Our student team needs a new rover for next season's Mars-analogue competitions: wheels, a robot arm with a gripper, and cameras, because we drive it by radio from a tent and never see it directly. We build one, with our own members, and we repair it ourselves between runs. Cost matters in a middling way. Spend where the arm needs it, and keep the rest simple.

It has to run two hours on a charge, keep up 0.9 m/s on flat ground and climb a 20 degree slope. Rocks up to 200 mm must pass under the belly, and with one wheel standing on a rock that high the others should stay on the ground. Keep it under 55 kg ready to run. For the van, wheels and body must fit a 1.25 m square, and it can't be taller than 1.5 m with its antennas. The arm may overhang when parked. Expect sun, a lot of dust and the odd shower. I want a camera view we can swing around from at least 0.9 m up, plus a good look at whatever the gripper is doing.

The arm should reach at least 1.1 m from shoulder to fingertips and carry 5 kg at full stretch, in front or out to the side, without tipping the rover. It must pick things off the ground and grip anything up to 90 mm wide. Our sampling tools bolt to an ISO 9409-1-31.5-4-M5 robot flange, so the wrist has to end in one. The judges need a stop button they can hit from outside. It must cut the drives, and the rover must then stay put on the slope with its arm where it was.

## Design

The hard requirement is 5 kg at more than a metre from a machine under 55 kg. I budget 47 kg, so loaded it weighs 52 × 9.81 = 510 N, or 128 N a wheel.

**Four wheels on the ground**

A rigid frame lifts a wheel as soon as another climbs a rock. Six wheels on bogies would cope, but at an estimated 2.9 kg a wheel two more bring me to about 53 kg before their forks. I choose four wheels on two side rockers, tied by a differential bar across the rear wall. With a wheelbase of 796, one wheel on a 200 mm rock tilts its rocker by asin(200/796) = 14.6°. The differential halves that to 7.3° against the body, and the bar's stops allow about 19°.

The price is stability. Each wheel carries W/4 × (1 ± x/418 ± y/398), so the rover stands on a diamond and not on the rectangle between its tyres. The worst case, to within half a newton, is the arm stretched over the front right wheel. The payload then hangs 1,112 to the right and 1,005 forward, and takes 12.26 × (2.66 + 2.53 - 1) = 51 N off the far wheel. I estimate that this wheel has about 53 N with an empty hand. That is why the 5.5 kg battery sits in the rear left corner: compared with a central place it adds 13.5 × (135/418 + 191/398) = 11 N there, and without it the wheel would lift.

The arm stands at the front right corner. On the centreline the payload would take 6 N less from the far wheel, but the corner leaves the stereo camera, on a post at the other front corner, a view of the gripper from 430 mm to the side.

Steering four wheels takes four more drives, so it turns by skidding. At a friction of 0.7, and with the load spread evenly, a tyre can ask for up to 0.7 × 128 × 0.15 = 13 N m. I rate each drive at 10 N m with 25 at peak. A flat planetary actuator fits inside the hub on a standing, hollow axle that lets its cable in. A fork holds the wheel from both sides, by this axle and by a short stub axle opposite. The tyre is closed-cell sponge rubber, which cannot go flat. It is milled from a block, keyed over six bosses on the rim and glued.

The beams are 40 × 40 × 2 box section in 6061. A threefold bump on one wheel gives 384 N × 362 = 139 N m at the outer clamp bolts, where the holes leave a section modulus of 2,330 mm³: about 60 MPa. Sleeves inside the box let those bolts be tightened without crushing it.

**A long arm on a thin deck**

From shoulder to fingertips it is 432 + 494 + 300 = 1,226. The load sits 30 short of the tips, so it makes 5 × 9.81 × 1.196 = 59 N m at the shoulder. The arm itself, some 8.5 kg at 0.65 m, adds about 54. I size for 115 N m.

A plain planetary gear motor is cheaper, but one degree of play moves the load by 21 mm. Shoulder and elbow therefore share one strain wave unit: a 0.32 N m motor, 4 to 1, then 160 to 1. That is 205 N m before losses, so the train needs 56% efficiency, which the makers' curves for both gearboxes have to confirm at working speed. The reducer is rated at 137 N m and the crossed roller bearing at 736. A 0.5 N m brake on the motor shaft holds 320 N m at the joint. The elbow needs only about 58 N m, but the same unit saves a second design. Carbon tubes of 30 × 26 link the joints, at 115,000/1,155 = 100 MPa in bending.

The base turns on two taper roller bearings. A deck of 1.52 sheet cannot take 115 N m by bending, so plates stiffen it and a 60 mm column carries the bearing housing down to the floor. The moment becomes two forces of 115/0.164 = 700 N in the planes of the sheets. Gravity hardly turns this axis on level ground, so a 17 to 72 spur pair is enough. On a 20° slope, though, the stretched arm asks 115 × sin 20° = 39 N m, which is 39 × 17/72 = 9.2 N m at the gear motor's shaft. A motor of 8 N m would fall short, so this one gives 12 and its brake holds as much: 12 × 72/17 = 51 N m before losses. I rate the axis at 45 N m, where the tooth force of 45/0.045 = 1,000 N goes into the pinion's own bearings and not into the motor's shaft.

At the wrist, load and hand ask about 16 N m. The pitch motor gives 20 N m. Roll is rated at 18 N m, through a 40 to 1 worm. Tool roll gives 1.6 × 64/18 = 5.7 N m before losses, and 5 kg held 100 mm off the axis needs 4.9. Without power such a load could turn it, so its motor has a brake that holds 2 × 64/18 = 7.1 N m. That makes the motor 22 longer, and with the hand pitched 90° up its end would run into the leads inside the yoke. The controller therefore stops the pitch at 60° up; downward it keeps its 90°. A lead screw closes two parallel fingers. At its 700 N the squeeze is about 120 N at the weakest point of the stroke, so 5 kg needs a friction of 49/(2 × 120) = 0.2. Bare PA12 may give hardly more, so the fingers' gripping faces are brushed with polyurethane rubber, 0.3 thick. It keys into the grooves across them, and we brush on more when it wears.

**Making one**

Nothing here can pay for a mould. The body is 5052 sheet, laser cut, folded and riveted; this alloy takes a bend radius of one thickness. Floor, deck and side panels carry the lips, so the end walls stay flat. Shafts, most metal housings and the hub covers are turned, and the fork crowns, yoke and rocker clamps milled. The shoulder and elbow brackets are welded first and their seats machined afterwards, because welding pulls them. Most plastic covers and camera mounts, the rims and the fingers are sintered in PA12. The worm's bearing seats and the rims' seats for the hub covers are bored after printing.

The deck's main opening has a soft 5 mm gasket. Twenty screws at a pitch of 91 pull the lid onto standoffs that leave 3.48, a squeeze of 30%.

The pack holds 25.2 × 40 = 1,008 Wh. The stop button opens the contactor that feeds every drive, and all the brakes close without power. Arm leads come up through the column and base spindle, loop at shoulder and elbow, and run inside the forearm, where they have the tube's length to twist.

The electronics go onto the floor first; then I rivet the walls round them and fit the deck with the arm's base. Rockers, differential and battery follow, then the lid, before the arm goes on. The shoulder is built up on its base, while elbow, wrist and gripper are put together on the bench; the gripper comes off by four screws from outside, once its leads are unplugged.

**Against the brief**

- Mass: met on the 47 kg budget, even if parts come out 3 kg over; to be weighed.
- Van: met, 1,096 long and 1,019 wide over the axle caps, 1,316 high with antennas. Parked with the forearm level, the fingertips overhang the front tyres by about 225.
- Rocks: met with the arm folded. The lamp under the floor is the lowest point of the belly, at 227. Whether the tyres can climb such a rock is to be tested.
- Speed: met, 65 rpm gives 1.02 m/s.
- Slope: met on torque. It needs 174 N plus about 48 N of rolling drag, and the drives give 4 × 10/0.15 = 267 N. Grip on loose soil is to be tested.
- Two hours: met at an average of 310 W, which uses 620 Wh.
- Reach and ground pick-up: met, 1,226; the gripper can point straight down at the ground ahead of the wheels.
- 5 kg without tipping: to be tested on level ground, where by estimate only 2 N is left on the far wheel with the arm over the front right one. It is missed on a slope, where the controller shortens the reach toward that corner, by an estimated 45 mm a degree. The differential bar needs a lock, which the controller shuts before the arm stretches, so that the rover stands on the whole rectangle; the strength of lock, bar and links and the reach on a slope have to be worked out.
- Grip width: met, 100 between the coated faces. Flange: met, once the gripper and its adapter are off, with four M5 on 31.5, a 20 mm pilot and the standard's 40 across. A flange 6 thick would leave only 3 for the pilot, so it is 10 thick, with a pilot 6 deep, and its back is let into the tool gear. The 5 mm dowel sits in the gripper's adapter and not in the flange, where it would stand in the way of tools without the matching hole.
- Camera height: met, 1,034 at the dome's centre.
- View of the gripper: to be tested. A camera on the gripper, a depth camera under the wrist and the stereo camera all look that way.
- Radio: to be tested. A 2.4 GHz module with two antennas sits on the mast, but its range to the tent isn't shown.
- Stop: met for cutting the drives and holding the wheels, whose four brakes give 533 N against 174. Not shown yet for the whole arm. Shoulder and elbow hold 320 N m against 115 and 58; on the slope the base motor's brake holds 51 N m against the stretched arm's 39, and the tool motor's brake 7.1 against the 4.9 of an off-centre load. But the pitch motor's brake, which must hold 16 N m, has no stated torque yet, and roll has no brake: the maker has to confirm that its worm locks by itself.
- Dust and showers: to be tested. The fan has a filter. At the rear, plain slots would let dust and splashes in, so each air outlet is a printed louvre, whose slats rise inward, with a foam filter behind them. The two small deck panels and the hatch are bedded in silicone. So is the base pinion's housing, because water would run through the 0.5 mm gap between it and the deck. The boards get a protective coat, with their plugs masked. The test must also show that enough air passes both filters to cool the electronics.
- Sun: not shown. The temperature of battery and electronics under a sunlit deck has to be worked out, and the printed plastics chosen or painted to stand the light.
- Repair between runs: to be timed. A wheel comes off with its fork by four bolts and a cable connector, at the rear also by the link's bolt.
- Cost: not costed.

Other weak spots are mine too. Tooth play at the base lets the fingertips move 8 mm sideways, before the gear motor's own play. At 16 N m of roll the worm pushes with about 640 N on a thin printed wall, backed by a cover. I still have to work out how far that wall creeps; if it's too much, the bearing needs a metal seat. With the wrist far down, the depth camera can meet the roll drive, and the shoulder can drive the fingers into the ground, so the controller excludes those poses. Changing the battery means twenty lid screws and four under the floor, so it is charged in place, through a capped socket in the deck.

The model below doesn't show the bar's lock yet. That holds up its release, and so do the sums and makers' figures still missing above.

design.py (build123d, millimetres) builds the pieces and their assembly, and ends with product, the parts list, where each made piece names the folder of its shop programs. Its other words: bodies: what moves as one, the first standing still; joins: how the copies of a body hold; joints: a tree, each at 0 in the pose drawn; stops: copies that meet at the end of a range; loops: pins that close a linkage; couples: gears, screws, belts and cables; rolls: how it runs on the floor; cables: drawn only; order: each copy with the way it comes from, and how far; show: about six seconds of the product at work; along: threaded on before the wire is fixed; yearly: how many are made in a year; spec: the ratings, loads, sizes and flows of such a product; drives: what moves each axis; tools: tool points with their payload; unit: two parts of one bought reducer or screw. Part 1 of 6:

FILE: design.py
"""7, a student planetary rover: a riveted box on two rockers, four driven wheels, a six-axis arm and a camera mast."""
import functools
import math
from contextlib import contextmanager

from build123d import *


def polar(radius, angle):
    return radius * math.cos(math.radians(angle)), radius * math.sin(math.radians(angle))


def circle_of(diameter, count, start=0):
    return [polar(diameter / 2, start + 360 * k / count) for k in range(count)]


def corners(x, y, centre=(0, 0)):
    return [(centre[0] + a * x, centre[1] + b * y) for a, b in ((1, 1), (-1, 1), (-1, -1), (1, -1))]


def pair(x, y=0):
    return [(x, y), (-x, y)]


def diagonal(x, y, centre=(0, 0)):
    return corners(x, y, centre)[::2]


# Body: the fan wall faces -y, and +x is the rover's left
SHEET = 1.52
BODY_X, BODY_Y, FLOOR_Z, DECK_Z = 297, 281, 237, 402  # half width, half length, underside, top
BODY_H, BODY_Z = DECK_Z - FLOOR_Z, (DECK_Z + FLOOR_Z) / 2
POD_X, POD_Y = 371, 60
LIP, RIVET_IN, RIVET_HOLE, CLINCH_HOLE = 16, 9, 3.3, 5.4  # the lips lie inside the walls
END_RIVETS, SIDE_RIVETS, POD_RIVETS, UPRIGHT_RIVETS = (-255, -153, -51, 51, 153, 255), (85, 140, 195, 250), (-36, 36), (-32, 32)
ARM_RIVETS = (-204, 204)  # two more in the front wall, where arm and post stand
FAN_AT, FAN_HOLES = (-172, 314), 105  # x, z; the square of a 120 mm fan
RECESS_AT, RECESS_SCREWS = (-6, 316), corners(45, 26)
OUTLET_AT, OUTLET, OUTLET_SCREWS = pair(218, 295), (44, 33), corners(49.5, 38.5)  # half the width and height of the air's way
LID = (-293, 212, -142, 277)  # x0, x1, y0, y1
LID_SEAT, LID_EDGE, LID_PITCH, LID_MIDDLE = 22, 12, 91, ((LID[0] + LID[1]) / 2, (LID[2] + LID[3]) / 2)
LID_ROW = [k * LID_PITCH for k in range(-2, 3)]  # five screws along each edge: a wing screw on each side
LID_SCREWS = [(x, LID_MIDDLE[1] + u) for x in (LID[0] + LID_EDGE, LID[1] - LID_EDGE) for u in LID_ROW] + [(LID_MIDDLE[0] + u, y) for y in (LID[2] + LID_EDGE, LID[3] - LID_EDGE) for u in LID_ROW]
WING_SCREWS = [(x, y) for x, y in LID_SCREWS if y == LID_MIDDLE[1] + LID_PITCH]
LID_STANDOFF_D, LID_STANDOFF_L, GASKET_FREE = 7.1, 5, 5  # the lid tightens on clinch standoffs in the deck, which set the gasket's squeeze
GASKET = LID_STANDOFF_L - SHEET
PANEL, HATCH, BLANK = (25, 212, -270, -150), (82, 180, -262, -158), (-90, 2, -266, -156)
SWITCH_AT, STOP_AT, PLUG_AT, PORT_AT = (53, -226), (254, 3), (254, 84), (240, -76)
BLANKING_AT, CHARGE_AT = [(274, -82), (254, -112), (272, 132), (236, 168), (272, 168)], (236, 132)
CONNECTOR_AT, CONNECTOR_HOLE = corners(338, 21), 21
# What stands on the floor: name: x, y, length, width, height
UNITS = {"Computer": (-35, 195, 110, 110, 58), "Network switch": (150, 30, 100, 70, 26), "USB hub": (-160, 200, 40, 90, 22), "Contactor": (-10, 80, 44, 60, 52),
         "Coil fuse": (-130, 50, 40, 24, 22), "Converter 12 V": (120, -70, 74, 60, 26), "Converter 5 V": (45, 15, 64, 44, 20)}
DRIVER_SIZE, DRIVER_AT = (46, 68, 18), [(-250, -80), (-250, 80), (245, -80), (245, 80)]
BATTERY_AT, BATTERY, BATTERY_SCREWS, CRADLE_FOOT = (135, 191), (150, 130, 142), corners(50, 74), 8  # in the corner opposite the arm, whose weight it balances
POWER_BOARD_AT, POWER_BOARD, BASE_BOARD_AT, MOTOR_BOARD, BOARD_LIFT = (-40, -90), (110, 70), (-50, -185), (80, 58), 8
LAMP_AT, LAMP_SCREWS = (-170, 20), pair(70)

# Rockers and forks: a fork leg is measured from its axle
PIVOT_Z, TRACK, WHEELBASE, BEAM, BEAM_WALL, LEG_SLOPE = 320, 836, 796, 40, 2, 45
TYRE_D, TYRE_W, BEAD_W, TREAD_W, SEAM_D, CREASE_R = 300, 117, 114, 94, 284, 5
LEG = (PIVOT_Z - TYRE_D / 2) / math.sin(math.radians(LEG_SLOPE))
KNEE_Y = WHEELBASE / 2 - LEG * math.cos(math.radians(LEG_SLOPE))
CROWN_W, CROWN_T, CROWN_LOW, CROWN_TOP, CROWN_FLOOR, CROWN_END, BLADE = 156, 48, 176, 221, 5, 9, 6.35
CROWN_BOLTS, BLADE_SCREWS = corners(11, 9, (0, 201)), corners(11, 11, (0, 199))
AXLE_D, AXLE_BORE, FLANGE_D, FLANGE_PILOT, FLANGE_SCREWS, SLEEVE_D, SLEEVE_SCREW = 25, 15, 54, 30, circle_of(43, 6), 36, 58
PIVOT_FLANGE, PIVOT_SCREWS, PIVOT_BODY, PIVOT_LONG, PIVOT_SPIGOT, PIVOT_INNER = 5, circle_of(63, 4, 45), 50, 55, 42, -47  # inside the pod
BEAM_EDGE, CROSS_WALL, CROSS_PLAY, TIE_Y = 0.5, 2, 0.5, 205
CRUSH_SLEEVE = (10, 5.3, BEAM - BEAM_WALL)  # every bolt through a box section clamps through one
CLAMP_L, CLAMP_WEB, CLAMP_LEAF, CLAMP_BOLTS, SHAFT_SCREWS = 100, 8, 5, [(x, y) for x in (-11, 9) for y in (-36, 0, 36)], circle_of(33, 4, 45)
SHAFT_FACE = TRACK / 2 - BEAM / 2 - CLAMP_WEB - POD_X
# Wheels, measured outward from the middle of the tyre
RING_OD, RING_ID, RING_T, RIM_D, RING_SCREWS = 188, 164, 2.28, 170, circle_of(176, 6, 30)
HUB_FACE, HUB_BORE, HUB_BEARING, COVER_D, COVER_SCREWS = 34, 100, 43, 124, circle_of(114, 6)
DRIVE_BACK, DRIVE_FACE, DRIVE_SCREWS, OUTPUT_SCREWS = -20, 31, circle_of(54, 4, 45), circle_of(58, 6)
# Differential
BAR_Y, BAR_Z, STRIP, BALL_W, LINK_GAP = 302, 357, 3.04, 18, 6
LINK_X = TRACK / 2 - CROWN_W / 2 - BLADE - LINK_GAP - BALL_W / 2
LINK_LEG = (WHEELBASE / 2 - BAR_Y) / math.cos(math.radians(LEG_SLOPE))
LINK_Z = TYRE_D / 2 + LINK_LEG * math.sin(math.radians(LEG_SLOPE))
BAR_HALF, BAR_SWING, BAR_TIES, BAR_POST_SCREWS, STOP_D, STOP_L, STOP_REACH, BACKING = 14, 19, 170, circle_of(44, 4, 45), 16, 35, 160, 4.76  # behind the body
BAR_STOPS = [(side * (STOP_REACH * math.cos(a := math.radians(BAR_SWING)) - (BAR_HALF + STOP_D / 2) * math.sin(a)), BAR_Z - STOP_REACH * math.sin(a) - (BAR_HALF + STOP_D / 2) * math.cos(a)) for side in (1, -1)]

BASE_TURN, UPPER_RISE, FORE_RISE = -1.5, 56.5, 2
BASE_AT, SHOULDER_Z, UPPER_ARM, UPPER_OFFSET, FOREARM = (-212, -218), 518, 432, 152, 494
TUBE, TUBE_WALL, SOCKET_L, SOCKET_FLANGE, SOCKET_PILOT, SOCKET_SCREWS = 30, 2, 44, 5, 33, circle_of(45, 6, 30)
CLOCK_PIN, CLOCK_PIN_HOLE, CLOCK_PIN_AT, CLOCK_PIN_OUT = 2, 1.98, [(14, 0)], 3  # a pin in each socket meets a notch in the arm's tube
# Gear motors: diameter, gearbox, can, boss, bolt circle, thread, shaft, shaft length
BASE_MOTOR, PITCH_MOTOR = (42, 52, 80, 28, 35, 4, 8, 23), (45, 46, 44, 22, 38, 4, 10, 29)
SMALL_MOTOR, ROLL_MOTOR = (36, 28, 38, 22, 28, 3, 6, 21), (36, 28, 57, 22, 28, 3, 6, 21)
TOOL_MOTOR = (36, 28, 60, 22, 28, 3, 6, 21)  # the small motor with a brake
BASE_KEY, PITCH_KEY = (3, 16), (4, 18)  # width and length of the keys in the motors' shafts
# Base axis: heights above the floor
BASE_MODULE, BASE_TEETH, BASE_PINION, BASE_GEAR_Z = 1.25, 72, 17, (428, 442)
BASE_PINION_Z, TOOL_PINION_Z, WHEEL_PIN_D, PITCH_PIN_D = (0, 11.2, 25), (3, 9.5, 23), 5, 4  # a pinion's hub, teeth and end, from the back of its plate
PINION_FACE, PINION_SHANK, PINION_SLOT_END, PINION_GRUB = -34, -31.7, -11, -20  # under that plate, the base pinion runs in two bearings of its own
PINION_BACKLASH, BASE_STOP, BASE_STOP_LIFT = 0.2, (0, -35.5), 8
BASE_CENTRES = BASE_MODULE * (BASE_TEETH + BASE_PINION) / 2
BASE_ENCODER_AT, STAND_SCREWS = (BASE_AT[0] + BASE_MODULE * BASE_TEETH, BASE_AT[1]), corners(14, 31)
STAND_GROMMET_AT = (BASE_ENCODER_AT[0], BASE_ENCODER_AT[1] + 32)
BASE_PLATE, DOUBLER, MOTOR_PLATE, MOTOR_LIFT = 6.35, 4.76, 4.76, 8
BASE_TOP, BASE_LOW, BASE_BORE, BASE_SCREWS = DECK_Z + BASE_PLATE + 5, 345, 58, circle_of(71, 6, 30)  # under the deck
BASE_HIGH, BASE_COLLAR, SEAL_SEAT, SHIELD = 412, 420, 412.7, 1.9  # the upper bearing's back, the seal over it and the shield under the lower one
COLUMN_D, COLUMN_WALL, COLUMN_TOP, COLUMN_FOOT, COLUMN_SCREWS, COLUMN_WINDOW = 60, 2, 384, 3, circle_of(46, 4, 45), (30, 280)  # it carries the housing on to the floor
BASE_BOLTS, MOTOR_POSTS = [(x, y) for x in (-22, 18, 56) for y in (-47, 52)], corners(11, 29, (-58, 0))
# Shoulder and elbow: z runs along the axis from the middle of the disc, which lies toward +x
DISC_D, DISC_FACE, DISC_T, NECK, GUSSET, CAP_SCREWS = 110, 76, 9.53, 42, 4.76, circle_of(78, 4)[1:]
PLATE_BACK, SPLINE_SEAT, REDUCER_D, REDUCER_END, SPLINE_SCREWS = 54, 62, 114, 96, circle_of(100, 12)
SPLINE_W, CUP_END, OUTPUT_BEARING, RACE_SCREWS, CUP_SCREWS = 8, 84, 15, circle_of(83, 8, 22.5), circle_of(45, 8, 22.5)  # flat size 32
CONE_START, CONE_END, CONE_FLAT = REDUCER_END + OUTPUT_BEARING, 194, 10
CONE_TAP, CONE_DRILL = 9.3, 10.6  # the blind threads in the cone's face end short of the flat's shoulder
GEARBOX_BACK, GEARBOX_SCREWS, BRAKE_FACE, BRAKE_L, BRAKE_SEAT, BRAKE_SCREWS = 22, circle_of(35, 4, 45), 14.5, 25, 11.5, circle_of(38, 3, 30)
BRAKE_PIN_AT, BRAKE_NOTCH = [(22.5, 0)], (2.5, 4)  # a pin in the joint plate meets a notch in the gearbox sleeve, and takes the brake's torque
MOTOR_FACE, MOTOR_WALL, MOTOR_END, MOTOR_PILOT, MOTOR_SCREWS = -16, 3, -52, 12, circle_of(25, 4, 45)
EAR_BACK, EAR_REACH, EAR_SCREWS, JUNCTION_SCREWS = 9.5, 38.5, circle_of(66, 4), diagonal(10, 6.5, (-4, 38.5))
BRIDGE_SCREWS, BRIDGE_LEG, BRIDGE_END = [(63, 14), (63, -14)], 197, 224
# Encoders: z runs from the case's seat toward its board
CASE, CASE_FLANGE, CASE_TOP, CASE_SCREWS, MAGNET_FACE, ENCODER_BOARD, BOARD_FACE, BOARD_SCREWS, ENCODER_TEETH = (44, 46), 3.7, 27.5, pair(18.7), 6.2, (24, 36), 9.2, pair(8.5), 10.2
# Boxes on the upper arm: distance from the shoulder, width, length, height
DRIVER_BOX, ELBOW_BOX, CLAMP_SCREWS = (194, 100, 68, 41), (328, 38, 52, 28), corners(21, 7)
ARM_DRIVER_SCREWS = diagonal(6.5, 18)
# Forearm roll: z runs forward from the elbow, y up
ROLL_D, ROLL_BACK, ROLL_CAP, ROLL_FRONT, ROLL_BOLTS = 76, 349, 10, 413, corners(28.5, 16.5)
WORM_Y, WORM_Z, WORM_RATIO, WORM_PLATE, WORM_SCREWS = -36, (ROLL_BACK + ROLL_FRONT) / 2, 40, (34, 46), corners(12.5, 17)
ROLL_TEETH, ROLL_ENCODER_TURN, YOKE_Z, YOKE_SCREWS, RING_GEAR_SCREWS = 78, 48, 421, circle_of(36, 4, 45), diagonal(26, 12)
ROLL_LEAD_TURNS, ROLL_LEAD_Z, ROLL_LEAD_SLOT = (0, 60), 4.8, (5.5, 6.5)  # the leads of motor and encoder lie in open slots of the rear cap
ROLL_FLOAT = 0.4  # the front bearing's room in its seat, so that the bolts clamp the printed housing and not the balls
ROLL_BORE, ROLL_PILOT, LUG_FACE, LUG_SCREWS = 18, 24, -28, corners(11, 11, (-5, 0))
# Wrist pitch and tool roll: z runs forward from the pitch axis
CHEEK_IN, CHEEK_OUT, CHEEK_HALF, CHEEK_SCREWS, PITCH_SCREWS, PITCH_PIN = 22, 30, 24, circle_of(50, 4, 45), circle_of(53, 4, 45), 14
WINDOW_Z, WINDOW_WEB = -44, 3  # the leads leave the yoke by a grommet in each cheek
BLOCK_HALF, BLOCK_FRONT, TOOL_BEARING, FRAME_SCREWS, HANGER_SCREWS = CHEEK_IN - 0.1, 76, 36, corners(16.5, 15.5), pair(12, 22)
TOOL_TEETH, TOOL_PINION, TOOL_GEAR_Z, TOOL_FACE, TOOL_GEAR_SCREWS = 64, 18, (86, 100), 106, circle_of(30, 4)[1:]
TOOL_FLANGE, TOOL_PILOT = (40, 96), 6  # the flange's width and its back, which is let into the gear; the pilot's depth
TOOL_CENTRES, TOOL_ENCODER_Z = (TOOL_TEETH + TOOL_PINION) / 2 + 0.2, 82  # the centres allow for the printed frame
TOOL_SCREWS, TOOL_DOWEL, TOOL_DOWEL_AT = circle_of(31.5, 4, 45), 5, [polar(31.5 / 2, 0)]  # the tool flange is ISO 9409-1-31.5-4-M5
ADAPTER_D, ADAPTER_END, COLLAR_D, COLLAR_TURNS = 48, 112.5, 58, (22.5, 112.5, 202.5, 292.5)  # the gripper's collar slips over the adapter, and four screws hold it from outside
DEPTH_AT, DEPTH_SCREWS = (31, -96, 66), pair(22.5)
# Gripper
GRIP_BACK, GRIP_FRONT, GRIP_TOP, GRIP_LOW, GRIP_PLATE, GRIP_WALL, GRIP_SCREWS, PLATE_SCREWS = 118, 223, 14, -27, 3.04, 5, corners(21, 5.5), pair(28.5, 131)
BELT_CENTRES, PULLEY_Z, GRIP_MOTOR_Z, HOLDER_SCREWS = 45, 124, 146, pair(26.5, 156)
THRUST_Z, THRUST_SCREWS, RETAINER_SCREWS = (141, 153, 157), corners(13.5, 4.5, (0, 149)), pair(13.5)  # the block's back, its bearings' shoulder and its front
ROOT_Z, ROOT_IN, ROOT_OUT, FINGER_LINK, LINK_SHUT, LINK_OPEN, LINK_IN, CRANK_SHUT, NUT_PIN = 216, 30, 52, 45, 30, 38, 5.7, 50, 15  # cranks and nut
NUT_Z = ROOT_Z - (ROOT_IN - NUT_PIN) * math.tan(math.radians(CRANK_SHUT))
NUT_TRAVEL = ROOT_Z - NUT_Z + (ROOT_IN - NUT_PIN) * math.tan(math.radians(LINK_SHUT + LINK_OPEN - CRANK_SHUT))
KNUCKLE_IN, KNUCKLE_Z = ROOT_IN - polar(FINGER_LINK, LINK_SHUT)[1], ROOT_Z + polar(FINGER_LINK, LINK_SHUT)[0]
FINGER_TIP, EYE_Z, EYE_LIFT, EYE_SCREWS, EYE_FOOT_SCREWS = 300, 234, 5, pair(12, 229), pair(22, 220)

# Mast
MAST_AT, POST_AT, MAST_TOP, RAIL_Z, POST_FOOT = (243, 220), (243, -220), 1110, 924, 62
COLLAR_SCREWS, MAST_SEAT, SEAT_STEP, SEAT_SCREW = corners(19, 19), pair(24), 22, (21, 41)
POST_BOLTS, POST_DOUBLER, RAIL_CLAMP, TEE_CLAMP = corners(27, 58, (253, -208)), 3.04, 34, -28
HEAD_BOLTS, HEAD_SCREWS = corners(24, 19, (0, -38)), pair(24, 10)
MAST_PLATE, DOME_AT, DOME_SCREWS, RADIO_AT, ANTENNAS = 3.04, (-148, 0), circle_of(60, 3), (-24, 36), pair(19)
CAP_LUGS = [(-197, -45), (-197, 51), (55, -43), (55, 43), (157, -39), (157, 39)]
ANTENNA_STUD, ANTENNA_SOCKET = 13, 7  # an antenna screws down onto the face of the radio's coaxial stud
STEREO_AT, STEREO_SCREWS = (-25, -20, 893), pair(60)

# ---------------------------------------------------------------- features

CUT = Mode.SUBTRACT
TO_X, FROM_X, TO_Y, FROM_Y, DOWN = Rot(0, 90, 0), Rot(0, -90, 0), Rot(-90, 0, 0), Rot(90, 0, 0), Rot(180, 0, 0)  # where a piece's z points
PITCH = {2.5: 0.45, 3: 0.5, 4: 0.7, 5: 0.8, 6: 1, 8: 1.25}
CLEAR = {2.5: 2.9, 3: 3.4, 4: 4.5, 5: 5.5, 6: 6.6, 8: 9}
PIN_PRESS = 0.03  # a pressed dowel's hole is reamed so much under size
LEAD_IN = 0.5  # the chamfer at the mouth of a milled seat
PILOT = {2.2: 1.7, 2.9: 2.3, 3.5: 2.7}  # holes for screws that cut their own thread


def mirrored(half):
    """A whole outline from its half on the +x side."""
    return [*half, *((-p[0], *p[1:]) for p in reversed(half) if p[0])]


def outline(points, plane=Plane.XY):
    """A sketch through the points; a third number rounds that corner."""
    with BuildSketch(plane) as sketch:
        Polygon(*(p[:2] for p in points), align=None)
        for x, y, radius in (p for p in points if len(p) == 3 and p[2]):
            fillet(sketch.vertices().sort_by_distance((x, y, 0))[0], radius)
    return sketch.sketch


def prism(points, z0, z1, plane=Plane.XY, mode=Mode.ADD):
    extrude(outline(points, plane.offset(z0)), z1 - z0, dir=plane.z_dir, mode=mode)


def block(x0, x1, y0, y1, z0, z1, radius=0, plane=Plane.XY, mode=Mode.ADD):
    prism([(x0, y0, radius), (x1, y0, radius), (x1, y1, radius), (x0, y1, radius)], z0, z1, plane, mode)


def rods(d, z0, z1, points=((0, 0),), plane=Plane.XY, mode=Mode.ADD):
    with Locations(*(plane.location * Pos(x, y, (z0 + z1) / 2) for x, y in points)):
        Cylinder(d / 2, abs(z1 - z0), mode=mode)


def holes(d, z0, z1, points=((0, 0),), plane=Plane.XY):
    rods(d, z0, z1, points, plane, CUT)


def tapped(d, face, end, points=((0, 0),), plane=Plane.XY):
    """Blind threads from face to end, drilled three pitches deeper."""
    holes(d, face, end, points, plane)
    holes(d - PITCH[d], end, end + math.copysign(3 * PITCH[d], end - face), points, plane)


def countersunk(d, face, end, points, plane=Plane.XY):
    holes(CLEAR[d], face, end, points, plane)
    with Locations(*(plane.location * Pos(x, y, face) * (DOWN if end < face else Pos()) for x, y in points)):
        Cone(1.12 * d, d / 2, 0.62 * d, align=(Align.CENTER, Align.CENTER, Align.MIN), mode=CUT)


def lead_in(d, face, end, plane=Plane.XY):
    """Chamfers the mouth of a bore that runs from face toward end."""
    with Locations(plane.location * Pos(0, 0, face) * (DOWN if end < face else Pos())):
        Cone(d / 2 + LEAD_IN, d / 2, LEAD_IN, align=(Align.CENTER, Align.CENTER, Align.MIN), mode=CUT)


def turned(points, edge=0.4, plane=Plane.XY, mode=Mode.ADD):
    """Revolves a half section of (diameter, z) points; square outside corners are chamfered by edge."""
    ring = [Vector(p[0] / 2, p[1]) for p in points]
    sense = sum(a.cross(b).Z for a, b in zip(ring, ring[1:] + ring[:1]))
    section = []
    for before, at, after, p in zip(ring[-1:] + ring, ring, ring[1:] + ring[:1], points):
        a, b = at - before, after - at
        if edge and len(p) == 2 and at.X and a.cross(b).Z * sense > 0 and abs(a.dot(b)) < 1e-6 and min(a.length, b.length) > 2.4 * edge:
            section += [tuple(at - a.normalized() * edge)[:2], tuple(at + b.normalized() * edge)[:2]]
        else:
            section.append((at.X, at.Y, *p[2:]))
    revolve(outline(section, Plane(plane.origin, plane.x_dir, -plane.y_dir)), Axis(plane.origin, plane.z_dir), mode=mode)


def steps(start, *runs):
    """Half-section points of a stepped shaft or bore: from z = start, each run is (diameter, z where it ends)."""
    levels = [start, *(z for _, z in runs)]
    return [p for (d, z), z0 in zip(runs, levels) for p in ((d, z0), (d, z))]


def stepped(start, outside, inside=None, edge=0.4, plane=Plane.XY):
    """A turned piece from its outside runs and its bore's runs, both rising from z = start."""
    bore = steps(start, *(inside or [(0, outside[-1][1])]))
    turned(steps(start, *outside) + bore[::-1], edge, plane)


def gear_sketch(module, teeth, z, backlash=0.1):
    """Involute spur teeth, 20 degrees, with a tooth on +x."""
    pitch = module * teeth / 2
    base, root, tip = pitch * math.cos(math.radians(20)), pitch - 1.25 * module, pitch + module
    involute = lambda r: math.degrees(math.tan(a := math.acos(min(base / r, 1))) - a)
    half = lambda r: 90 / teeth - math.degrees(backlash / 2 / pitch) + involute(pitch) - involute(r)
    low, edges = max(base, root), []
    for k in range(teeth):
        at = lambda r, side, turn=360 * k / teeth: polar(r, turn + side * half(r))
        for side in (-1, 1):
            edges.append(Edge.make_three_point_arc(at(low, side), at((low + tip) / 2, side), at(tip, side)))
            if root < low:
                edges.append(Edge.make_line(at(root, side), at(low, side)))
        edges.append(Edge.make_three_point_arc(at(tip, -1), at(tip, 0), at(tip, 1)))
        edges.append(Edge.make_three_point_arc(at(root, 1), polar(root, 360 * (k + 0.5) / teeth), at(root, -1, 360 * (k + 1) / teeth)))
    return Pos(0, 0, z) * Face(Wire(edges))


def teeth_on(module, teeth, z0, z1, backlash=0.1, mode=Mode.ADD):
    extrude(gear_sketch(module, teeth, z0, backlash), z1 - z0, dir=(0, 0, 1), mode=mode)


def flat_shaft(d, z0, z1, play=0.0):
    """A round section with one flat on +x, as motor shafts have."""
    with BuildSketch(Plane.XY.offset(z0)) as sketch:
        Circle(d / 2 + play)
        with Locations((d - 0.5 + play, 0)):
            Rectangle(d, d, mode=CUT)
    return dict(to_extrude=sketch.sketch, amount=z1 - z0)


# ---------------------------------------------------------------- the list of pieces

PIECES, MAKERS = {}, {}
ALU, SHEET_ALU, HARD_ALU, STAINLESS = "aluminium 6061-T6", "aluminium 5052-H32", "aluminium 7075-T6", "stainless steel 303"
BRIGHT, BLACK_ALU, ORANGE, BLACK = "aluminium", "#1d1f27 anodised aluminium", "#f47b16 plastic", "#1b1c1f plastic"


def made(name, material, finish, **more):
    def listed(make):
        PIECES[name], MAKERS[name] = {"folder": make.__name__[5:], "material": material, "finish": finish, **more}, make
        return make
    return listed


def bought(name, sold_as, finish="steel", grams=None, **more):
    def listed(make):
        PIECES[name], MAKERS[name] = {"bought": sold_as, "finish": finish, **({"grams": grams} if grams else {}), **more}, make
        return make
    return listed


def threads(d, z0, z1, points=((0, 0),), plane=Plane.XY, pitch=None, male=False):
    return [{"male": male, "d": d, "pitch": pitch or PITCH[d], "from": list(plane.from_local_coords((x, y, z0))), "to": list(plane.from_local_coords((x, y, z1)))} for x, y in points]


# ---------------------------------------------------------------- standard parts

HEX_KEY = {2.5: 2, 3: 2.5, 4: 3, 5: 4, 6: 5, 8: 6}
NUT_FLATS = {3: 5.5, 4: 7, 5: 8, 6: 10, 8: 13}
BEARINGS = {"71800": (10, 19, 5), "6803": (17, 26, 5), "6804": (20, 32, 7), "6805": (25, 37, 7), "6004": (20, 42, 12), "6902": (15, 28, 7), "6905": (25, 42, 9), "726A": (6, 19, 6)}


def hexagon(flats, z0, z1, mode=Mode.ADD):
    prism(circle_of(flats / math.cos(math.pi / 6), 6), z0, z1, mode=mode)


def make_screw(kind, d, length):
    with BuildPart() as screw:
        shank = [(0, -length), (0.78 * d, -length), (d, 0.11 * d - length)]
        if kind == "Cap":
            head = {2.5: 4.5, 3: 5.5, 4: 7, 5: 8.5, 6: 10, 8: 13}[d]
            turned([*shank, (d, 0), (head, 0), (head, 0.9 * d), (head - 0.2 * d, d), (0, d)], 0)
            hexagon(HEX_KEY[d], 0.45 * d, d, CUT)
        elif kind == "Button":
            turned([*shank, (d, 0), (1.9 * d, 0), (1.9 * d, 0.1 * d), (1.5 * d, 0.36 * d), (0.85 * d, 0.55 * d), (0, 0.55 * d)], 0)
            hexagon(0.62 * d, 0.15 * d, d, CUT)
        elif kind == "Countersunk":
            turned([*shank, (d, -0.62 * d), (2.24 * d, 0), (0, 0)], 0)
            hexagon(0.62 * d, -0.4 * d, 0, CUT)
        elif kind == "Set":
            turned([*shank, (d, 0), (0, 0)], 0)
            hexagon(d / 2, -0.45 * min(d, length), 0, CUT)
        else:
            turned([(0, -length), (0.2 * d, -length), (d, 0.8 * d - length), (d, 0), (1.9 * d, 0), (1.9 * d, 0.48 * d), (1.25 * d, 0.83 * d), (0, 0.83 * d)], 0)
            hexagon(0.7 * d, 0.35 * d, d, CUT)
    return screw.part


def screw(kind, d, length, high_tensile=False):
    """Lists a screw and gives its name. The rover shakes, so every machine screw is set with medium thread lock."""
    size = f"{d:g}x{length:g}" if kind == "Tapping" else f"M{d:g}x{length:g}"
    standard = {"Cap": "ISO4762", "Button": "ISO7380", "Countersunk": "ISO10642", "Set": "ISO4026", "Tapping": "TAPPING"}[kind]
    name = f"{kind} screw {size}" + ", class 12.9" * high_tensile + ", thread lock" * (kind != "Tapping")
    bought(name, f"{standard} {size}", "blackened steel" if high_tensile else "stainless steel")(functools.partial(make_screw, kind, d, length))
    return name


def make_nut(d):
    with BuildPart() as part:
        high, collar = {3: (2.4, 4), 4: (3.2, 5), 5: (4.7, 6.2), 6: (5.2, 7), 8: (6.8, 9.2)}[d]
        hexagon(NUT_FLATS[d], 0, high)
        turned([(0, high), (0.94 * NUT_FLATS[d], high), (0.8 * NUT_FLATS[d], collar), (0, collar)], 0)
        holes(d, 0, 2 * d)
    return part.part


def nut(d):
    bought(name := f"Lock nut M{d}", f"ISO10511 M{d}", "stainless steel")(functools.partial(make_nut, d))
    return name


def make_ring(outside, inside, length, edge=0.0):
    with BuildPart() as ring:
        stepped(0, [(outside, length)], [(inside, length)], edge)
    return ring.part


def dowel(d, length):
    bought(name := f"Dowel pin {d}x{length}", f"ISO2338 {d}x{length}")(functools.partial(make_ring, d, 0, length, 0.3))
    return name


def spacer(outside, inside, length):
    bought(name := f"Spacer {outside:g}x{length:g}", f"aluminium spacer {outside:g} x {inside:g} x {length:g}", BRIGHT, material="aluminium")(functools.partial(make_ring, outside, inside, length))
    return name


def make_bearing_ring(size, inner):
    bore, outside, width = BEARINGS[size]
    split = bore + 0.32 * (outside - bore)
    with BuildPart() as ring:
        if inner:
            stepped(0, [(split, width)], [(bore, width)], 0.3)
        else:  # with its balls and seals
            land = outside - 0.3 * (outside - bore)
            turned([(outside, 0), (outside, width), (land, width), (land, width - 0.4), (split + 0.1, width - 0.4), (split + 0.1, 0.4), (land, 0.4), (land, 0)], 0.3)
    return ring.part


def bearing(size):
    bore, outside, width = BEARINGS[size]
    angular = {"71800": "angular contact ball bearing 71800, 10 x 19 x 5", "726A": "angular contact ball bearing 726A, 6 x 19 x 6, 30 degrees, universally matched"}
    sold_as = angular.get(size, f"ball bearing {size}-2RS, {bore} x {outside} x {width}")
    grams = (outside**2 - bore**2) * width * 0.0043
    for ring, share in (("outer", 0.7), ("inner", 0.3)):
        bought(f"Bearing {size} {ring} ring", sold_as, grams=round(grams * share, 1))(functools.partial(make_bearing_ring, size, ring == "inner"))
    return f"Bearing {size} outer ring", f"Bearing {size} inner ring"


def make_shaft_nut(d, outside, high):
    with BuildPart() as part:
        stepped(0, [(outside - 6, 1), (outside, high)], [(d, high)], 0.3)
        with PolarLocations(outside / 2, 4):
            Box(4, 4, 3 * high, mode=CUT)
    return part.part


bought("Shaft nut KM4", "slotted shaft lock nut KM4, M20 x 1, self-locking", grams=19, threads=threads(20, 0, 6, pitch=1))(functools.partial(make_shaft_nut, 20, 32, 6))
bought("Shaft nut KM5", "slotted shaft lock nut KM5, M25 x 1.5, self-locking", grams=28, threads=threads(25, 0, 7, pitch=1.5))(functools.partial(make_shaft_nut, 25, 38, 7))


@bought("Clinch nut M4", "CLINCH M4")
def make_clinch_nut():
    with BuildPart() as part:
        stepped(-0.9, [(CLINCH_HOLE, 0), (7.9, 2)], [(4, 2)], 0)
    return part.part


@bought("Clinch standoff M4", f"STANDOFF M4x{LID_STANDOFF_L}", "zinc steel")
def make_clinch_standoff():
    return make_ring(LID_STANDOFF_D, 4, LID_STANDOFF_L)


@bought("Magnet", "neodymium disc magnet 6 x 3, N35, diametrically magnetised, nickel plated", "nickel", 0.6)
def make_magnet():
    return make_ring(6, 0, 3, 0.2)


@bought("Threaded insert M4", "INSERT M4x6", "brass")
def make_threaded_insert():
    with BuildPart() as insert:
        stepped(-6, [(5, 0)], [(4, 0)], 0)
    return insert.part


def make_gear_motor(d, gearbox, can, boss, pcd, thread, shaft):
    """A planetary gear motor's case: the front face on z = 0, with the encoder's cap at the far end."""
    with BuildPart() as case:
        stepped(-gearbox - can, [(d - 8, 7 - gearbox - can), (d - 2, -gearbox), (d, 0), (boss, 2)], [(0, -7), (shaft + 0.1, 2)])
        holes(thread, 0, -8, circle_of(pcd, 4, 45))
    return case.part


def make_motor_shaft(d, length, key=0, key_length=0):
    """With a flat on +x, or with a square key there."""
    with BuildPart() as shaft:
        if key:
            rods(d, -6.9, length)
            block(d / 2 - 0.6 * key, d / 2 + 0.4 * key, 0.01 - key / 2, key / 2 - 0.01, length - 2 - key_length, length - 2)
        else:
            rods(d, -6.9, 3)
            extrude(**flat_shaft(d, 3, length))
    return shaft.part


def gear_motor(name, rating, size, grams, key=()):
    d, gearbox, can, boss, pcd, thread, shaft, length = size
    sold_as = f"planetary gear motor {d} mm, 24 V, {rating}, encoder"
    bought(name, sold_as, "grey zinc steel", grams, threads=threads(thread, 0, -8, circle_of(pcd, 4, 45)))(functools.partial(make_gear_motor, *size[:7]))
    bought(f"{name} shaft", sold_as, "steel", round(shaft**2 * length / 130))(functools.partial(make_motor_shaft, shaft, length, *key))


# ---------------------------------------------------------------- catalogue units

HEXAGON_STANDOFF_M = 3  # thread, major diameter
HEXAGON_STANDOFF_L = 8  # length
HEXAGON_STANDOFF_AF = 5.5  # width across flats
HEXAGON_STANDOFF_DEPTH = 4.0  # thread depth from each end; half of L where it runs right through


def make_hexagon_standoff_standoff():
    up = (Align.CENTER, Align.CENTER, Align.MIN)
    with BuildPart() as standoff:
        Cylinder(0.59 * HEXAGON_STANDOFF_AF, HEXAGON_STANDOFF_L, align=up)
        chamfer(standoff.edges().filter_by(GeomType.CIRCLE), 0.08 * HEXAGON_STANDOFF_AF)  # turned ends, which cut the hexagon's corners
        with BuildSketch():
            RegularPolygon(HEXAGON_STANDOFF_AF / 2, 6, major_radius=False, rotation=30)
        extrude(amount=HEXAGON_STANDOFF_L, mode=Mode.INTERSECT)
        with Locations((0, 0, 0), (0, 0, HEXAGON_STANDOFF_L - HEXAGON_STANDOFF_DEPTH)):
            Cylinder(HEXAGON_STANDOFF_M / 2, HEXAGON_STANDOFF_DEPTH, align=up, mode=Mode.SUBTRACT)  # threads, at their major diameter
    return standoff.part


SINTERED_BUSH_FLANGED_BORE = 5  # shaft diameter
SINTERED_BUSH_FLANGED_OD = 9  # outside diameter
SINTERED_BUSH_FLANGED_L = 8  # length in all, flange included
SINTERED_BUSH_FLANGED_FLANGE = 13  # flange diameter
SINTERED_BUSH_FLANGED_T = 2  # flange thickness
SINTERED_BUSH_FLANGED_CH = 0.3  # chamfers


def make_sintered_bush_flanged_bush():
    with BuildPart() as bush:
        with Locations((0, 0, SINTERED_BUSH_FLANGED_T - SINTERED_BUSH_FLANGED_L)):
            Cylinder(SINTERED_BUSH_FLANGED_OD / 2, SINTERED_BUSH_FLANGED_L, align=(Align.CENTER, Align.CENTER, Align.MIN))
        Cylinder(SINTERED_BUSH_FLANGED_FLANGE / 2, SINTERED_BUSH_FLANGED_T, align=(Align.CENTER, Align.CENTER, Align.MIN))
        Cylinder(SINTERED_BUSH_FLANGED_BORE / 2, 3 * SINTERED_BUSH_FLANGED_L, mode=Mode.SUBTRACT)
        rims = bush.edges().filter_by(GeomType.CIRCLE).group_by(Axis.Z)
        chamfer(rims[0] + rims[-1], SINTERED_BUSH_FLANGED_CH)
    return bush.part


TAPER_ROLLER_BEARING_BORE = 25  # bore
TAPER_ROLLER_BEARING_OD = 47  # outside diameter
TAPER_ROLLER_BEARING_T = 15  # width in all, back to back
TAPER_ROLLER_BEARING_B = 15  # width of the inner ring
TAPER_ROLLER_BEARING_CW = 11.5  # width of the outer ring
TAPER_ROLLER_BEARING_RI = 0.6  # inner ring: corner radius at the back, smallest
TAPER_ROLLER_BEARING_RO = 0.6  # outer ring: corner radius at the back, smallest
TAPER_ROLLER_BEARING_ROLLER = 5.2  # roller diameter, middle
TAPER_ROLLER_BEARING_N = 19  # rollers
TAPER_ROLLER_BEARING_ANGLE = 15.996  # outer raceway from the axis
TAPER_ROLLER_BEARING_LEAN = 13.995  # roller axis from the shaft's axis
TAPER_ROLLER_BEARING_APEX = -65.17  # height where the cones meet
TAPER_ROLLER_BEARING_S = 74.429  # from there to the roller's middle


def make_taper_roller_bearing_outer_ring():
    slope = math.tan(math.radians(TAPER_ROLLER_BEARING_ANGLE))
    with BuildPart() as ring:
        Cylinder(TAPER_ROLLER_BEARING_OD / 2, TAPER_ROLLER_BEARING_CW, align=(Align.CENTER, Align.CENTER, Align.MIN))
        fillet(ring.edges().filter_by(GeomType.CIRCLE).sort_by(Axis.Z)[0], TAPER_ROLLER_BEARING_RO)
        Cone(0.04 - TAPER_ROLLER_BEARING_APEX * slope, 0.04 + (TAPER_ROLLER_BEARING_CW - TAPER_ROLLER_BEARING_APEX) * slope, TAPER_ROLLER_BEARING_CW, align=(Align.CENTER, Align.CENTER, Align.MIN), mode=Mode.SUBTRACT)
    return ring.part


def make_taper_roller_bearing_inner_ring():
    half = math.radians(TAPER_ROLLER_BEARING_ANGLE - TAPER_ROLLER_BEARING_LEAN)  # the roller's own taper
    slope = math.tan(math.radians(TAPER_ROLLER_BEARING_LEAN) - half)
    long = 0.68 * TAPER_ROLLER_BEARING_B
    low, high = TAPER_ROLLER_BEARING_T - 0.87 * TAPER_ROLLER_BEARING_B, TAPER_ROLLER_BEARING_T - 0.19 * TAPER_ROLLER_BEARING_B  # the raceway lies between two ribs
    r_low, r_high = (low - TAPER_ROLLER_BEARING_APEX) * slope + 0.05, (high - TAPER_ROLLER_BEARING_APEX) * slope + 0.05
    cage = (TAPER_ROLLER_BEARING_BORE + TAPER_ROLLER_BEARING_OD) / 4 + 0.2 * TAPER_ROLLER_BEARING_ROLLER
    flare = 0.41 * TAPER_ROLLER_BEARING_B * math.tan(math.radians(TAPER_ROLLER_BEARING_LEAN))
    with BuildPart() as ring:
        with Locations((0, 0, (low + high) / 2)):
            Cone(cage - flare, cage + flare, 0.82 * TAPER_ROLLER_BEARING_B)
            Cone(cage - flare - 0.12 * TAPER_ROLLER_BEARING_ROLLER, cage + flare - 0.12 * TAPER_ROLLER_BEARING_ROLLER, 0.82 * TAPER_ROLLER_BEARING_B, mode=Mode.SUBTRACT)
        with Locations(*[Rot(0, 0, 360 * k / TAPER_ROLLER_BEARING_N) * Pos(0, 0, TAPER_ROLLER_BEARING_APEX) * Rot(0, TAPER_ROLLER_BEARING_LEAN, 0) * Pos(0, 0, TAPER_ROLLER_BEARING_S) for k in range(TAPER_ROLLER_BEARING_N)]):
            Cone((TAPER_ROLLER_BEARING_S - long / 2) * math.tan(half), (TAPER_ROLLER_BEARING_S + long / 2) * math.tan(half), long)
        with BuildSketch(Plane.XZ):
            Polygon((TAPER_ROLLER_BEARING_BORE / 2, TAPER_ROLLER_BEARING_T - TAPER_ROLLER_BEARING_B), (r_low + 0.12 * TAPER_ROLLER_BEARING_ROLLER, TAPER_ROLLER_BEARING_T - TAPER_ROLLER_BEARING_B), (r_low + 0.12 * TAPER_ROLLER_BEARING_ROLLER, low), (r_low, low), (r_high, high),
                    (r_high + 0.35 * TAPER_ROLLER_BEARING_ROLLER, high), (r_high + 0.35 * TAPER_ROLLER_BEARING_ROLLER, TAPER_ROLLER_BEARING_T), (TAPER_ROLLER_BEARING_BORE / 2, TAPER_ROLLER_BEARING_T), align=None)
        revolve(axis=Axis.Z)
        fillet(ring.edges().filter_by(GeomType.CIRCLE).group_by(Axis.Z)[-1].sort_by(SortBy.RADIUS)[0], TAPER_ROLLER_BEARING_RI)
    return ring.part


SHAFT_SEAL_D = 35  # shaft diameter
SHAFT_SEAL_OD = 52  # outer diameter, of the housing's bore
SHAFT_SEAL_W = 7  # width


def make_shaft_seal_seal():
    r, h, w = SHAFT_SEAL_D / 2, (SHAFT_SEAL_OD - SHAFT_SEAL_D) / 2, SHAFT_SEAL_W  # h is the room between shaft and housing
    ring = [(0.93, 0), (1, 0.1), (1, 0.9), (0.93, 1), (0.76, 1), (0.72, 0.95), (0.72, 0.28)]
    lip = [(0.3, 0.28), (0.25, 0.42), (0.3, 0.56), (0.3, 0.76), (0.36, 0.8), (0.36, 0.88), (0.3, 0.95), (0.23, 0.95), (0, 0.72), (0.205, 0.28), (0.22, 0)]
    with BuildPart() as seal:
        with BuildSketch(Plane.XZ):
            with BuildLine():
                Polyline(*[(r + a * h, b * w) for a, b in ring], *[(r + a * w, b * w) for a, b in lip], close=True)
            make_face()
            with Locations((r + 0.34 * w, 0.66 * w)):
                Circle(0.07 * w)  # the garter spring
            with BuildLine():  # the dust lip
                Polyline(*[(r + a * w, b * w) for a, b in [(0.25, 0.02), (0.25, 0.2), (0, 0.1), (0, 0.04)]], close=True)
            make_face()
        revolve(axis=Axis.Z)
    return seal.part


BLIND_RIVET_D = 3.2  # body diameter
BLIND_RIVET_GRIP = 2 * SHEET  # stack that it is set in
BLIND_RIVET_HEAD = 6.7  # head diameter
BLIND_RIVET_RIM = 0.45  # thickness of the head's rim, over the sheet
BLIND_RIVET_CROWN = 1.3  # height of the head over the sheet
BLIND_RIVET_SINK = 0.0  # depth of the 120 degree countersink, 0 for a dome head
BLIND_RIVET_BULB = 4.6  # diameter of the set blind end
BLIND_RIVET_MANDREL = 2  # mandrel diameter


def make_blind_rivet_body():
    bore, back = BLIND_RIVET_MANDREL / 2, -BLIND_RIVET_GRIP
    with BuildPart() as body:
        with BuildSketch(Plane.XZ):
            with BuildLine():
                Polyline((BLIND_RIVET_HEAD / 2, BLIND_RIVET_RIM), (BLIND_RIVET_HEAD / 2, 0), (BLIND_RIVET_D / 2, -BLIND_RIVET_SINK), (BLIND_RIVET_D / 2, back))
                Spline((BLIND_RIVET_D / 2, back), (BLIND_RIVET_BULB / 2, back - 0.4 * BLIND_RIVET_D), (0.54 * BLIND_RIVET_D, back - BLIND_RIVET_D), tangents=((1, 0), (-0.2, -1)))  # swollen by the mandrel
                Polyline((0.54 * BLIND_RIVET_D, back - BLIND_RIVET_D), (bore, back - BLIND_RIVET_D), (bore, BLIND_RIVET_CROWN))
                ThreePointArc((bore, BLIND_RIVET_CROWN), (0.32 * BLIND_RIVET_HEAD, BLIND_RIVET_RIM + 0.72 * (BLIND_RIVET_CROWN - BLIND_RIVET_RIM)), (BLIND_RIVET_HEAD / 2, BLIND_RIVET_RIM))
            make_face()
        revolve(axis=Axis.Z)
    return body.part


GROMMETS = {8: (5, 1.5, 12, 1.8), 10: (7, 1.5, 14, 2), 18: (14, 1.5, 23, 2), 20: (15, 3, 25, 2)}  # hole: bore, panel, flange diameter, flange thickness


def make_grommet(hole):
    bore, panel, outside, flange = GROMMETS[hole]
    with BuildPart() as grommet:
        rods(outside, 0, flange)
        rods(outside, -panel - flange, -panel)
        fillet(grommet.edges(), 0.4 * flange)
        rods(hole, -panel, 0)
        holes(bore, -panel - flange, flange)
        fillet(grommet.edges().filter_by(GeomType.CIRCLE).filter_by(lambda e: abs(e.radius - bore / 2) < 0.01), 0.2 * flange)
    return grommet.part


def grommet(hole):
    bore, panel = GROMMETS[hole][:2]
    bought(name := f"Grommet {hole}", f"rubber grommet for a {hole} mm hole, {hole} x {bore}, {panel:g} mm panel", "black rubber", material="rubber", flexible=True)(functools.partial(make_grommet, hole))
    return name


bought("Standoff", "hexagon standoff M3 x 8, female-female, 5.5 across flats, brass", "brass", 1.41, material="brass", threads=threads(3, 0, 4) + threads(3, 8, 4))(make_hexagon_standoff_standoff)
bought("Encoder bush", "flanged sintered bush 5 x 9 x 8, flange 13 x 2", "bronze", 3.23, material="sintered bronze")(make_sintered_bush_flanged_bush)
bought("Blind rivet", "steel blind rivet 3.2 x 8, dome, zinc steel, grip 3 to 5", "zinc steel", 0.5, material="steel", set=True)(make_blind_rivet_body)
bought("Base seal", "rotary shaft seal 35 x 52 x 7, type AS, nbr", "black rubber", 17.9, material="rubber")(make_shaft_seal_seal)
bought("Taper bearing cup", "taper roller bearing 32005, 25 x 47 x 15", "ground steel", 36)(make_taper_roller_bearing_outer_ring)
bought("Taper bearing cone", "taper roller bearing 32005, 25 x 47 x 15", "ground steel", 74)(make_taper_roller_bearing_inner_ring)


# ---------------------------------------------------------------- body


def inset(box, by):
    x0, x1, y0, y1 = box
    return corners((x1 - x0) / 2 - by, (y1 - y0) / 2 - by, ((x0 + x1) / 2, (y0 + y1) / 2))


def shifted(points, centre):
    return [(centre[0] + x, centre[1] + y) for x, y in points]


def unit_screws(x, y, length, width, height):
    return diagonal(length / 2 - 8, width / 2 - 8, (x, y))


def board_holes(size, centre=(0, 0)):
    return corners(size[0] / 2 - 4, size[1] / 2 - 4, centre)

def lip_section(edge):
    """A lip folded up from a sheet on z = 0, its outer face at edge."""
    side = math.copysign(SHEET, edge)
    return [(edge - 4 * side, 0), (edge, 0, 2 * SHEET), (edge, LIP), (edge - side, LIP), (edge - side, SHEET, SHEET), (edge - 4 * side, SHEET)]


def tray():
    """What floor and deck share: a sheet with a tab into each pod and a riveted lip inside each wall."""
    x, y, tab = BODY_X - SHEET, BODY_Y - SHEET, POD_Y - 2 * SHEET - 0.2
    block(2 * SHEET - x, x - 2 * SHEET, 2 * SHEET - y, y - 2 * SHEET, 0, SHEET)
    block(3 * SHEET - POD_X, POD_X - 3 * SHEET, -tab, tab, 0, SHEET)
    for side in (1, -1):
        prism(lip_section(side * y), LIP + 6 - BODY_X, BODY_X - LIP - 6, Plane.YZ)
        prism(lip_section(side * (POD_X - SHEET)), -tab, tab, Plane.XZ)
        for end in (1, -1):
            prism(lip_section(side * x), end * (POD_Y + 8), end * (BODY_Y - 20), Plane.XZ)
    holes(RIVET_HOLE, -BODY_Y, BODY_Y, [(u, RIVET_IN) for u in END_RIVETS], Plane.XZ)
    holes(RIVET_HOLE, -POD_X, POD_X, [(u, RIVET_IN) for u in (*POD_RIVETS, *SIDE_RIVETS, *(-v for v in SIDE_RIVETS))], Plane.YZ)


@made("Floor", SHEET_ALU, BRIGHT)
def make_floor():
    with BuildPart() as floor:
        tray()
        units = [p for unit in (*UNITS.values(), *((*at, *DRIVER_SIZE) for at in DRIVER_AT)) for p in unit_screws(*unit)]
        holes(CLEAR[4], 0, SHEET, units + shifted(LAMP_SCREWS, LAMP_AT) + shifted(BATTERY_SCREWS, BATTERY_AT) + shifted(MAST_SEAT, MAST_AT) + shifted(COLUMN_SCREWS, BASE_AT))
        holes(CLEAR[3], 0, SHEET, board_holes(POWER_BOARD, POWER_BOARD_AT) + board_holes(MOTOR_BOARD, BASE_BOARD_AT))
        holes(8, 0, SHEET, [LAMP_AT])
    return floor.part


@made("Deck", SHEET_ALU, BRIGHT)
def make_deck():
    """Drawn upside down, like the floor; top is its upper face in the rover's x and y."""
    top = Plane((0, 0, 0), (1, 0, 0), (0, 0, -1))
    with BuildPart() as deck:
        tray()
        for box, by in ((LID, LID_SEAT), (PANEL, 13), (BLANK, 13)):
            prism([(*p, 6) for p in inset(box, by)], -SHEET, 0, top, CUT)
        prism([(*p, 3) for p in corners(CASE[0] / 2 + 0.7, CASE[1] / 2 + 1, BASE_ENCODER_AT)], -SHEET, 0, top, CUT)
        for d, points in (
            (CONNECTOR_HOLE, CONNECTOR_AT + [PLUG_AT, PORT_AT]), (22.3, [STOP_AT, CHARGE_AT, *BLANKING_AT]), (LID_STANDOFF_D, LID_SCREWS), (TUBE + 0.5, [MAST_AT]), (18, [POST_AT]),
            (PILOT[2.9], inset(PANEL, 6) + inset(BLANK, 6)), (BASE_BORE + 1, [BASE_AT]), (10, [STAND_GROMMET_AT]),
            (CLEAR[6], shifted(BASE_BOLTS, BASE_AT)), (CLEAR[5], shifted(BASE_SCREWS, BASE_AT)),
            (CLEAR[4], POST_BOLTS + shifted(SOCKET_SCREWS, POST_AT) + shifted(COLLAR_SCREWS, MAST_AT) + shifted(STAND_SCREWS, BASE_ENCODER_AT)),
        ):
            holes(d, -SHEET, 0, points, top)
        holes(BASE_MOTOR[0] + 1, -SHEET, 0, shifted([(-BASE_CENTRES, 0)], BASE_AT), top)
        holes(RIVET_HOLE, -BODY_Y, 4 * SHEET - BODY_Y, [(x, RIVET_IN) for x in ARM_RIVETS], Plane.XZ)
    return deck.part


END_WALL_RIVETS = [(x, BODY_Z + side * (BODY_H / 2 - RIVET_IN)) for x in END_RIVETS for side in (1, -1)] + [(side * (BODY_X - RIVET_IN - 1), BODY_Z + z) for side in (1, -1) for z in UPRIGHT_RIVETS]
PANEL_RIVETS = [(y, side * (BODY_H / 2 - RIVET_IN)) for y in SIDE_RIVETS for side in (1, -1)]
POD_FACE_RIVETS = [(y, side * (BODY_H / 2 - RIVET_IN)) for y in POD_RIVETS for side in (1, -1)]
POD_SIDE_RIVETS = [(BODY_X + RIVET_IN, z) for z in UPRIGHT_RIVETS]


def end_wall():
    block(-BODY_X, BODY_X, FLOOR_Z, DECK_Z, 0, SHEET, 1)
    holes(RIVET_HOLE, 0, SHEET, END_WALL_RIVETS)


@made("Front wall", SHEET_ALU, BRIGHT)
def make_front_wall():
    with BuildPart() as wall:
        end_wall()
        holes(RIVET_HOLE, 0, SHEET, [(x, DECK_Z - RIVET_IN) for x in ARM_RIVETS])
        holes(114, 0, SHEET, [FAN_AT])
        holes(CLEAR[4], 0, SHEET, corners(FAN_HOLES / 2, FAN_HOLES / 2, FAN_AT))
        prism([(*p, 3) for p in corners(39, 21, RECESS_AT)], 0, SHEET, mode=CUT)
        holes(PILOT[2.9], 0, SHEET, [(RECESS_AT[0] + x, RECESS_AT[1] + y) for x, y in RECESS_SCREWS])
    return wall.part


def differential_holes(thick):
    holes(CLEAR[4], 0, thick, [(x, BAR_Z + z) for x, z in BAR_POST_SCREWS])
    holes(CLEAR[8], 0, thick, BAR_STOPS)


@made("Backing plate", ALU, BRIGHT)
def make_backing_plate():  # ties the differential's post to its stops inside the rear wall
    with BuildPart() as plate:
        x, z = BAR_STOPS[0]
        prism(mirrored([(0, BAR_Z - 32, 30), (x + 5, z - 24, 12), (x + 22, z + 14, 12), (26, BAR_Z + 26, 20)]), 0, BACKING)
        differential_holes(BACKING)
    return plate.part


@made("Rear wall", SHEET_ALU, BRIGHT)
def make_rear_wall():
    with BuildPart() as wall:
        end_wall()
        differential_holes(SHEET)
        for at in OUTLET_AT:
            prism([(*p, 3) for p in corners(OUTLET[0] + 2.2, OUTLET[1] + 2.2, at)], 0, SHEET, mode=CUT)
            holes(PILOT[2.9], 0, SHEET, shifted(OUTLET_SCREWS, at))
    return wall.part


@made("Outlet louvre", "PA12", BLACK)
def make_outlet_louvre():  # its slats rise inward, so that splashes run out again
    with BuildPart() as louvre:
        x, y = OUTLET
        block(-x - 9, x + 9, -y - 9, y + 9, 0, 2, 4)
        block(-x - 2, x + 2, -y - 2, y + 2, -13, 0, 3)
        block(-x, x, -y, y, -14, 3, mode=CUT)
        for low in range(-y - 1, y - 10, 8):
            prism([(low, 1.5), (low + 2, 1.5), (low + 12, -6.5), (low + 10, -6.5)], -x - 1, x + 1, Plane.YZ)
        holes(3.2, 0, 2, OUTLET_SCREWS)
    return louvre.part


@made("Outlet filter", "foam", "black foam")
def make_outlet_filter():  # open-cell foam, against the slats' inner edges
    with BuildPart() as part:
        x, y = OUTLET
        block(0.1 - x, x - 0.1, 0.1 - y, y - 0.1, -12.5, -6.5)
    return part.part


@made("Side panel", SHEET_ALU, BRIGHT)
def make_side_panel():
    with BuildPart() as panel:
        x, near, far = BODY_X, POD_Y - SHEET, BODY_Y - SHEET
        prism([(x + LIP, near), (x, near, SHEET), (x, far, 2 * SHEET), (x - LIP - 2, far), (x - LIP - 2, far - SHEET), (x - SHEET, far - SHEET, SHEET),
               (x - SHEET, near - SHEET, 2 * SHEET), (x + LIP, near - SHEET)], -BODY_H / 2, BODY_H / 2)
        holes(RIVET_HOLE, x - SHEET, x, PANEL_RIVETS, Plane.YZ)
        holes(RIVET_HOLE, -BODY_Y, 0, POD_SIDE_RIVETS + [(x - RIVET_IN - 1, z) for z in UPRIGHT_RIVETS], Plane.XZ)
    return panel.part


@made("Pod", SHEET_ALU, BRIGHT)
def make_pod():
    with BuildPart() as pod:
        root, inner = BODY_X + SHEET, POD_Y - SHEET
        half = [(root, POD_Y), (POD_X, POD_Y, 2 * SHEET), (POD_X, -POD_Y, 2 * SHEET), (root, -POD_Y)]
        prism(half + [(root, -inner), (POD_X - SHEET, -inner, SHEET), (POD_X - SHEET, inner, SHEET), (root, inner)], -BODY_H / 2, BODY_H / 2)
        holes(RIVET_HOLE, POD_X - SHEET, POD_X, POD_FACE_RIVETS, Plane.YZ)
        holes(RIVET_HOLE, -POD_Y, POD_Y, POD_SIDE_RIVETS, Plane.XZ)
        holes(PIVOT_BODY + 0.4, POD_X - SHEET, POD_X, [(0, PIVOT_Z - BODY_Z)], Plane.YZ)
        holes(CLINCH_HOLE, POD_X - SHEET, POD_X, [(y, z + PIVOT_Z - BODY_Z) for y, z in PIVOT_SCREWS], Plane.YZ)
    return pod.part


@made("Lid", SHEET_ALU, BRIGHT)
def make_lid():
    with BuildPart() as lid:
        block(*LID, 0, SHEET, 14)
        holes(CLEAR[4], 0, SHEET, LID_SCREWS)
    return lid.part


@made("Lid gasket", "foam", "black foam")
def make_lid_gasket():  # very soft closed-cell EPDM sponge, ASTM D1056 2A0, with an adhesive back
    with BuildPart() as gasket:
        prism([(*p, 13) for p in inset(LID, 1)], 0, GASKET_FREE)
        prism([(*p, 6) for p in inset(LID, LID_SEAT - 1)], 0, GASKET_FREE, mode=CUT)
        holes(CLEAR[8], 0, GASKET_FREE, LID_SCREWS)
    return gasket.part


@bought("Wing screw", "wing screw M4 x 8", "stainless steel", 4, threads=threads(4, 0, -8, male=True))
def make_wing_screw():
    with BuildPart() as part:
        stepped(-8, [(4, 0), (9, 5)])
        prism(mirrored([(4, 1), (11, 5, 2), (10, 11, 2), (3, 5)]), -1, 1, Plane.XZ)
    return part.part


@made("Switch panel", SHEET_ALU, BRIGHT)
def make_switch_panel():
    with BuildPart() as panel:
        block(*PANEL, 0, SHEET, 5)
        holes(CLEAR[3], 0, SHEET, inset(PANEL, 6))
        prism([(*p, 4) for p in inset(HATCH, 14)], 0, SHEET, mode=CUT)
        holes(PILOT[2.9], 0, SHEET, inset(HATCH, 9))
        prism(corners(13.6, 10.1, SWITCH_AT), 0, SHEET, mode=CUT)
    return panel.part


@made("Blank panel", SHEET_ALU, BRIGHT)
def make_blank_panel():
    with BuildPart() as panel:
        block(*BLANK, 0, SHEET, 5)
        holes(CLEAR[3], 0, SHEET, inset(BLANK, 6))
    return panel.part


@made("Hatch", "PETG", ORANGE)
def make_hatch():
    with BuildPart() as hatch:
        block(*HATCH, 0, 2.4, 4)
        holes(CLEAR[3], 0, 2.4, inset(HATCH, 9))
    return hatch.part


@made("Fan guard", "PA12", BLACK)
def make_fan_guard():
    with BuildPart() as guard:
        prism(mirrored([(57, -62), (62, -57), (62, 57), (57, 62)]), 0, 6)
        holes(116, 0, 6)
        with BuildSketch():
            for d in range(106, 30, -14):
                Circle(d / 2 + 1.1)
                Circle(d / 2 - 1.1, mode=CUT)
            Circle(11)
            with PolarLocations(34, 8), Locations((0, 2.4), (0, -2.4)):
                Rectangle(50, 1.8)
        extrude(amount=3)
        holes(CLEAR[4], 0, 6, corners(FAN_HOLES / 2, FAN_HOLES / 2))
    return guard.part


@bought("Fan", "axial fan 120 x 120 x 25, 12 V 2 W, 135 m3/h, with dust filter", "grey plastic", 140)
def make_fan():
    with BuildPart() as fan:
        block(-60, 60, -60, 60, 0, 25, 6)
        holes(114, 0, 25)
        rods(42, 2, 25)
        for turn in range(0, 360, 45):
            with Locations(Rot(0, 0, turn) * Pos(37, 0, 11) * Rot(35, 0, 0)):
                Box(35, 22, 1.2)
        with Locations((0, 0, 24)):
            Box(116, 5, 2)
            Box(5, 116, 2)
        holes(CLEAR[4], 0, 25, corners(FAN_HOLES / 2, FAN_HOLES / 2))
    return fan.part
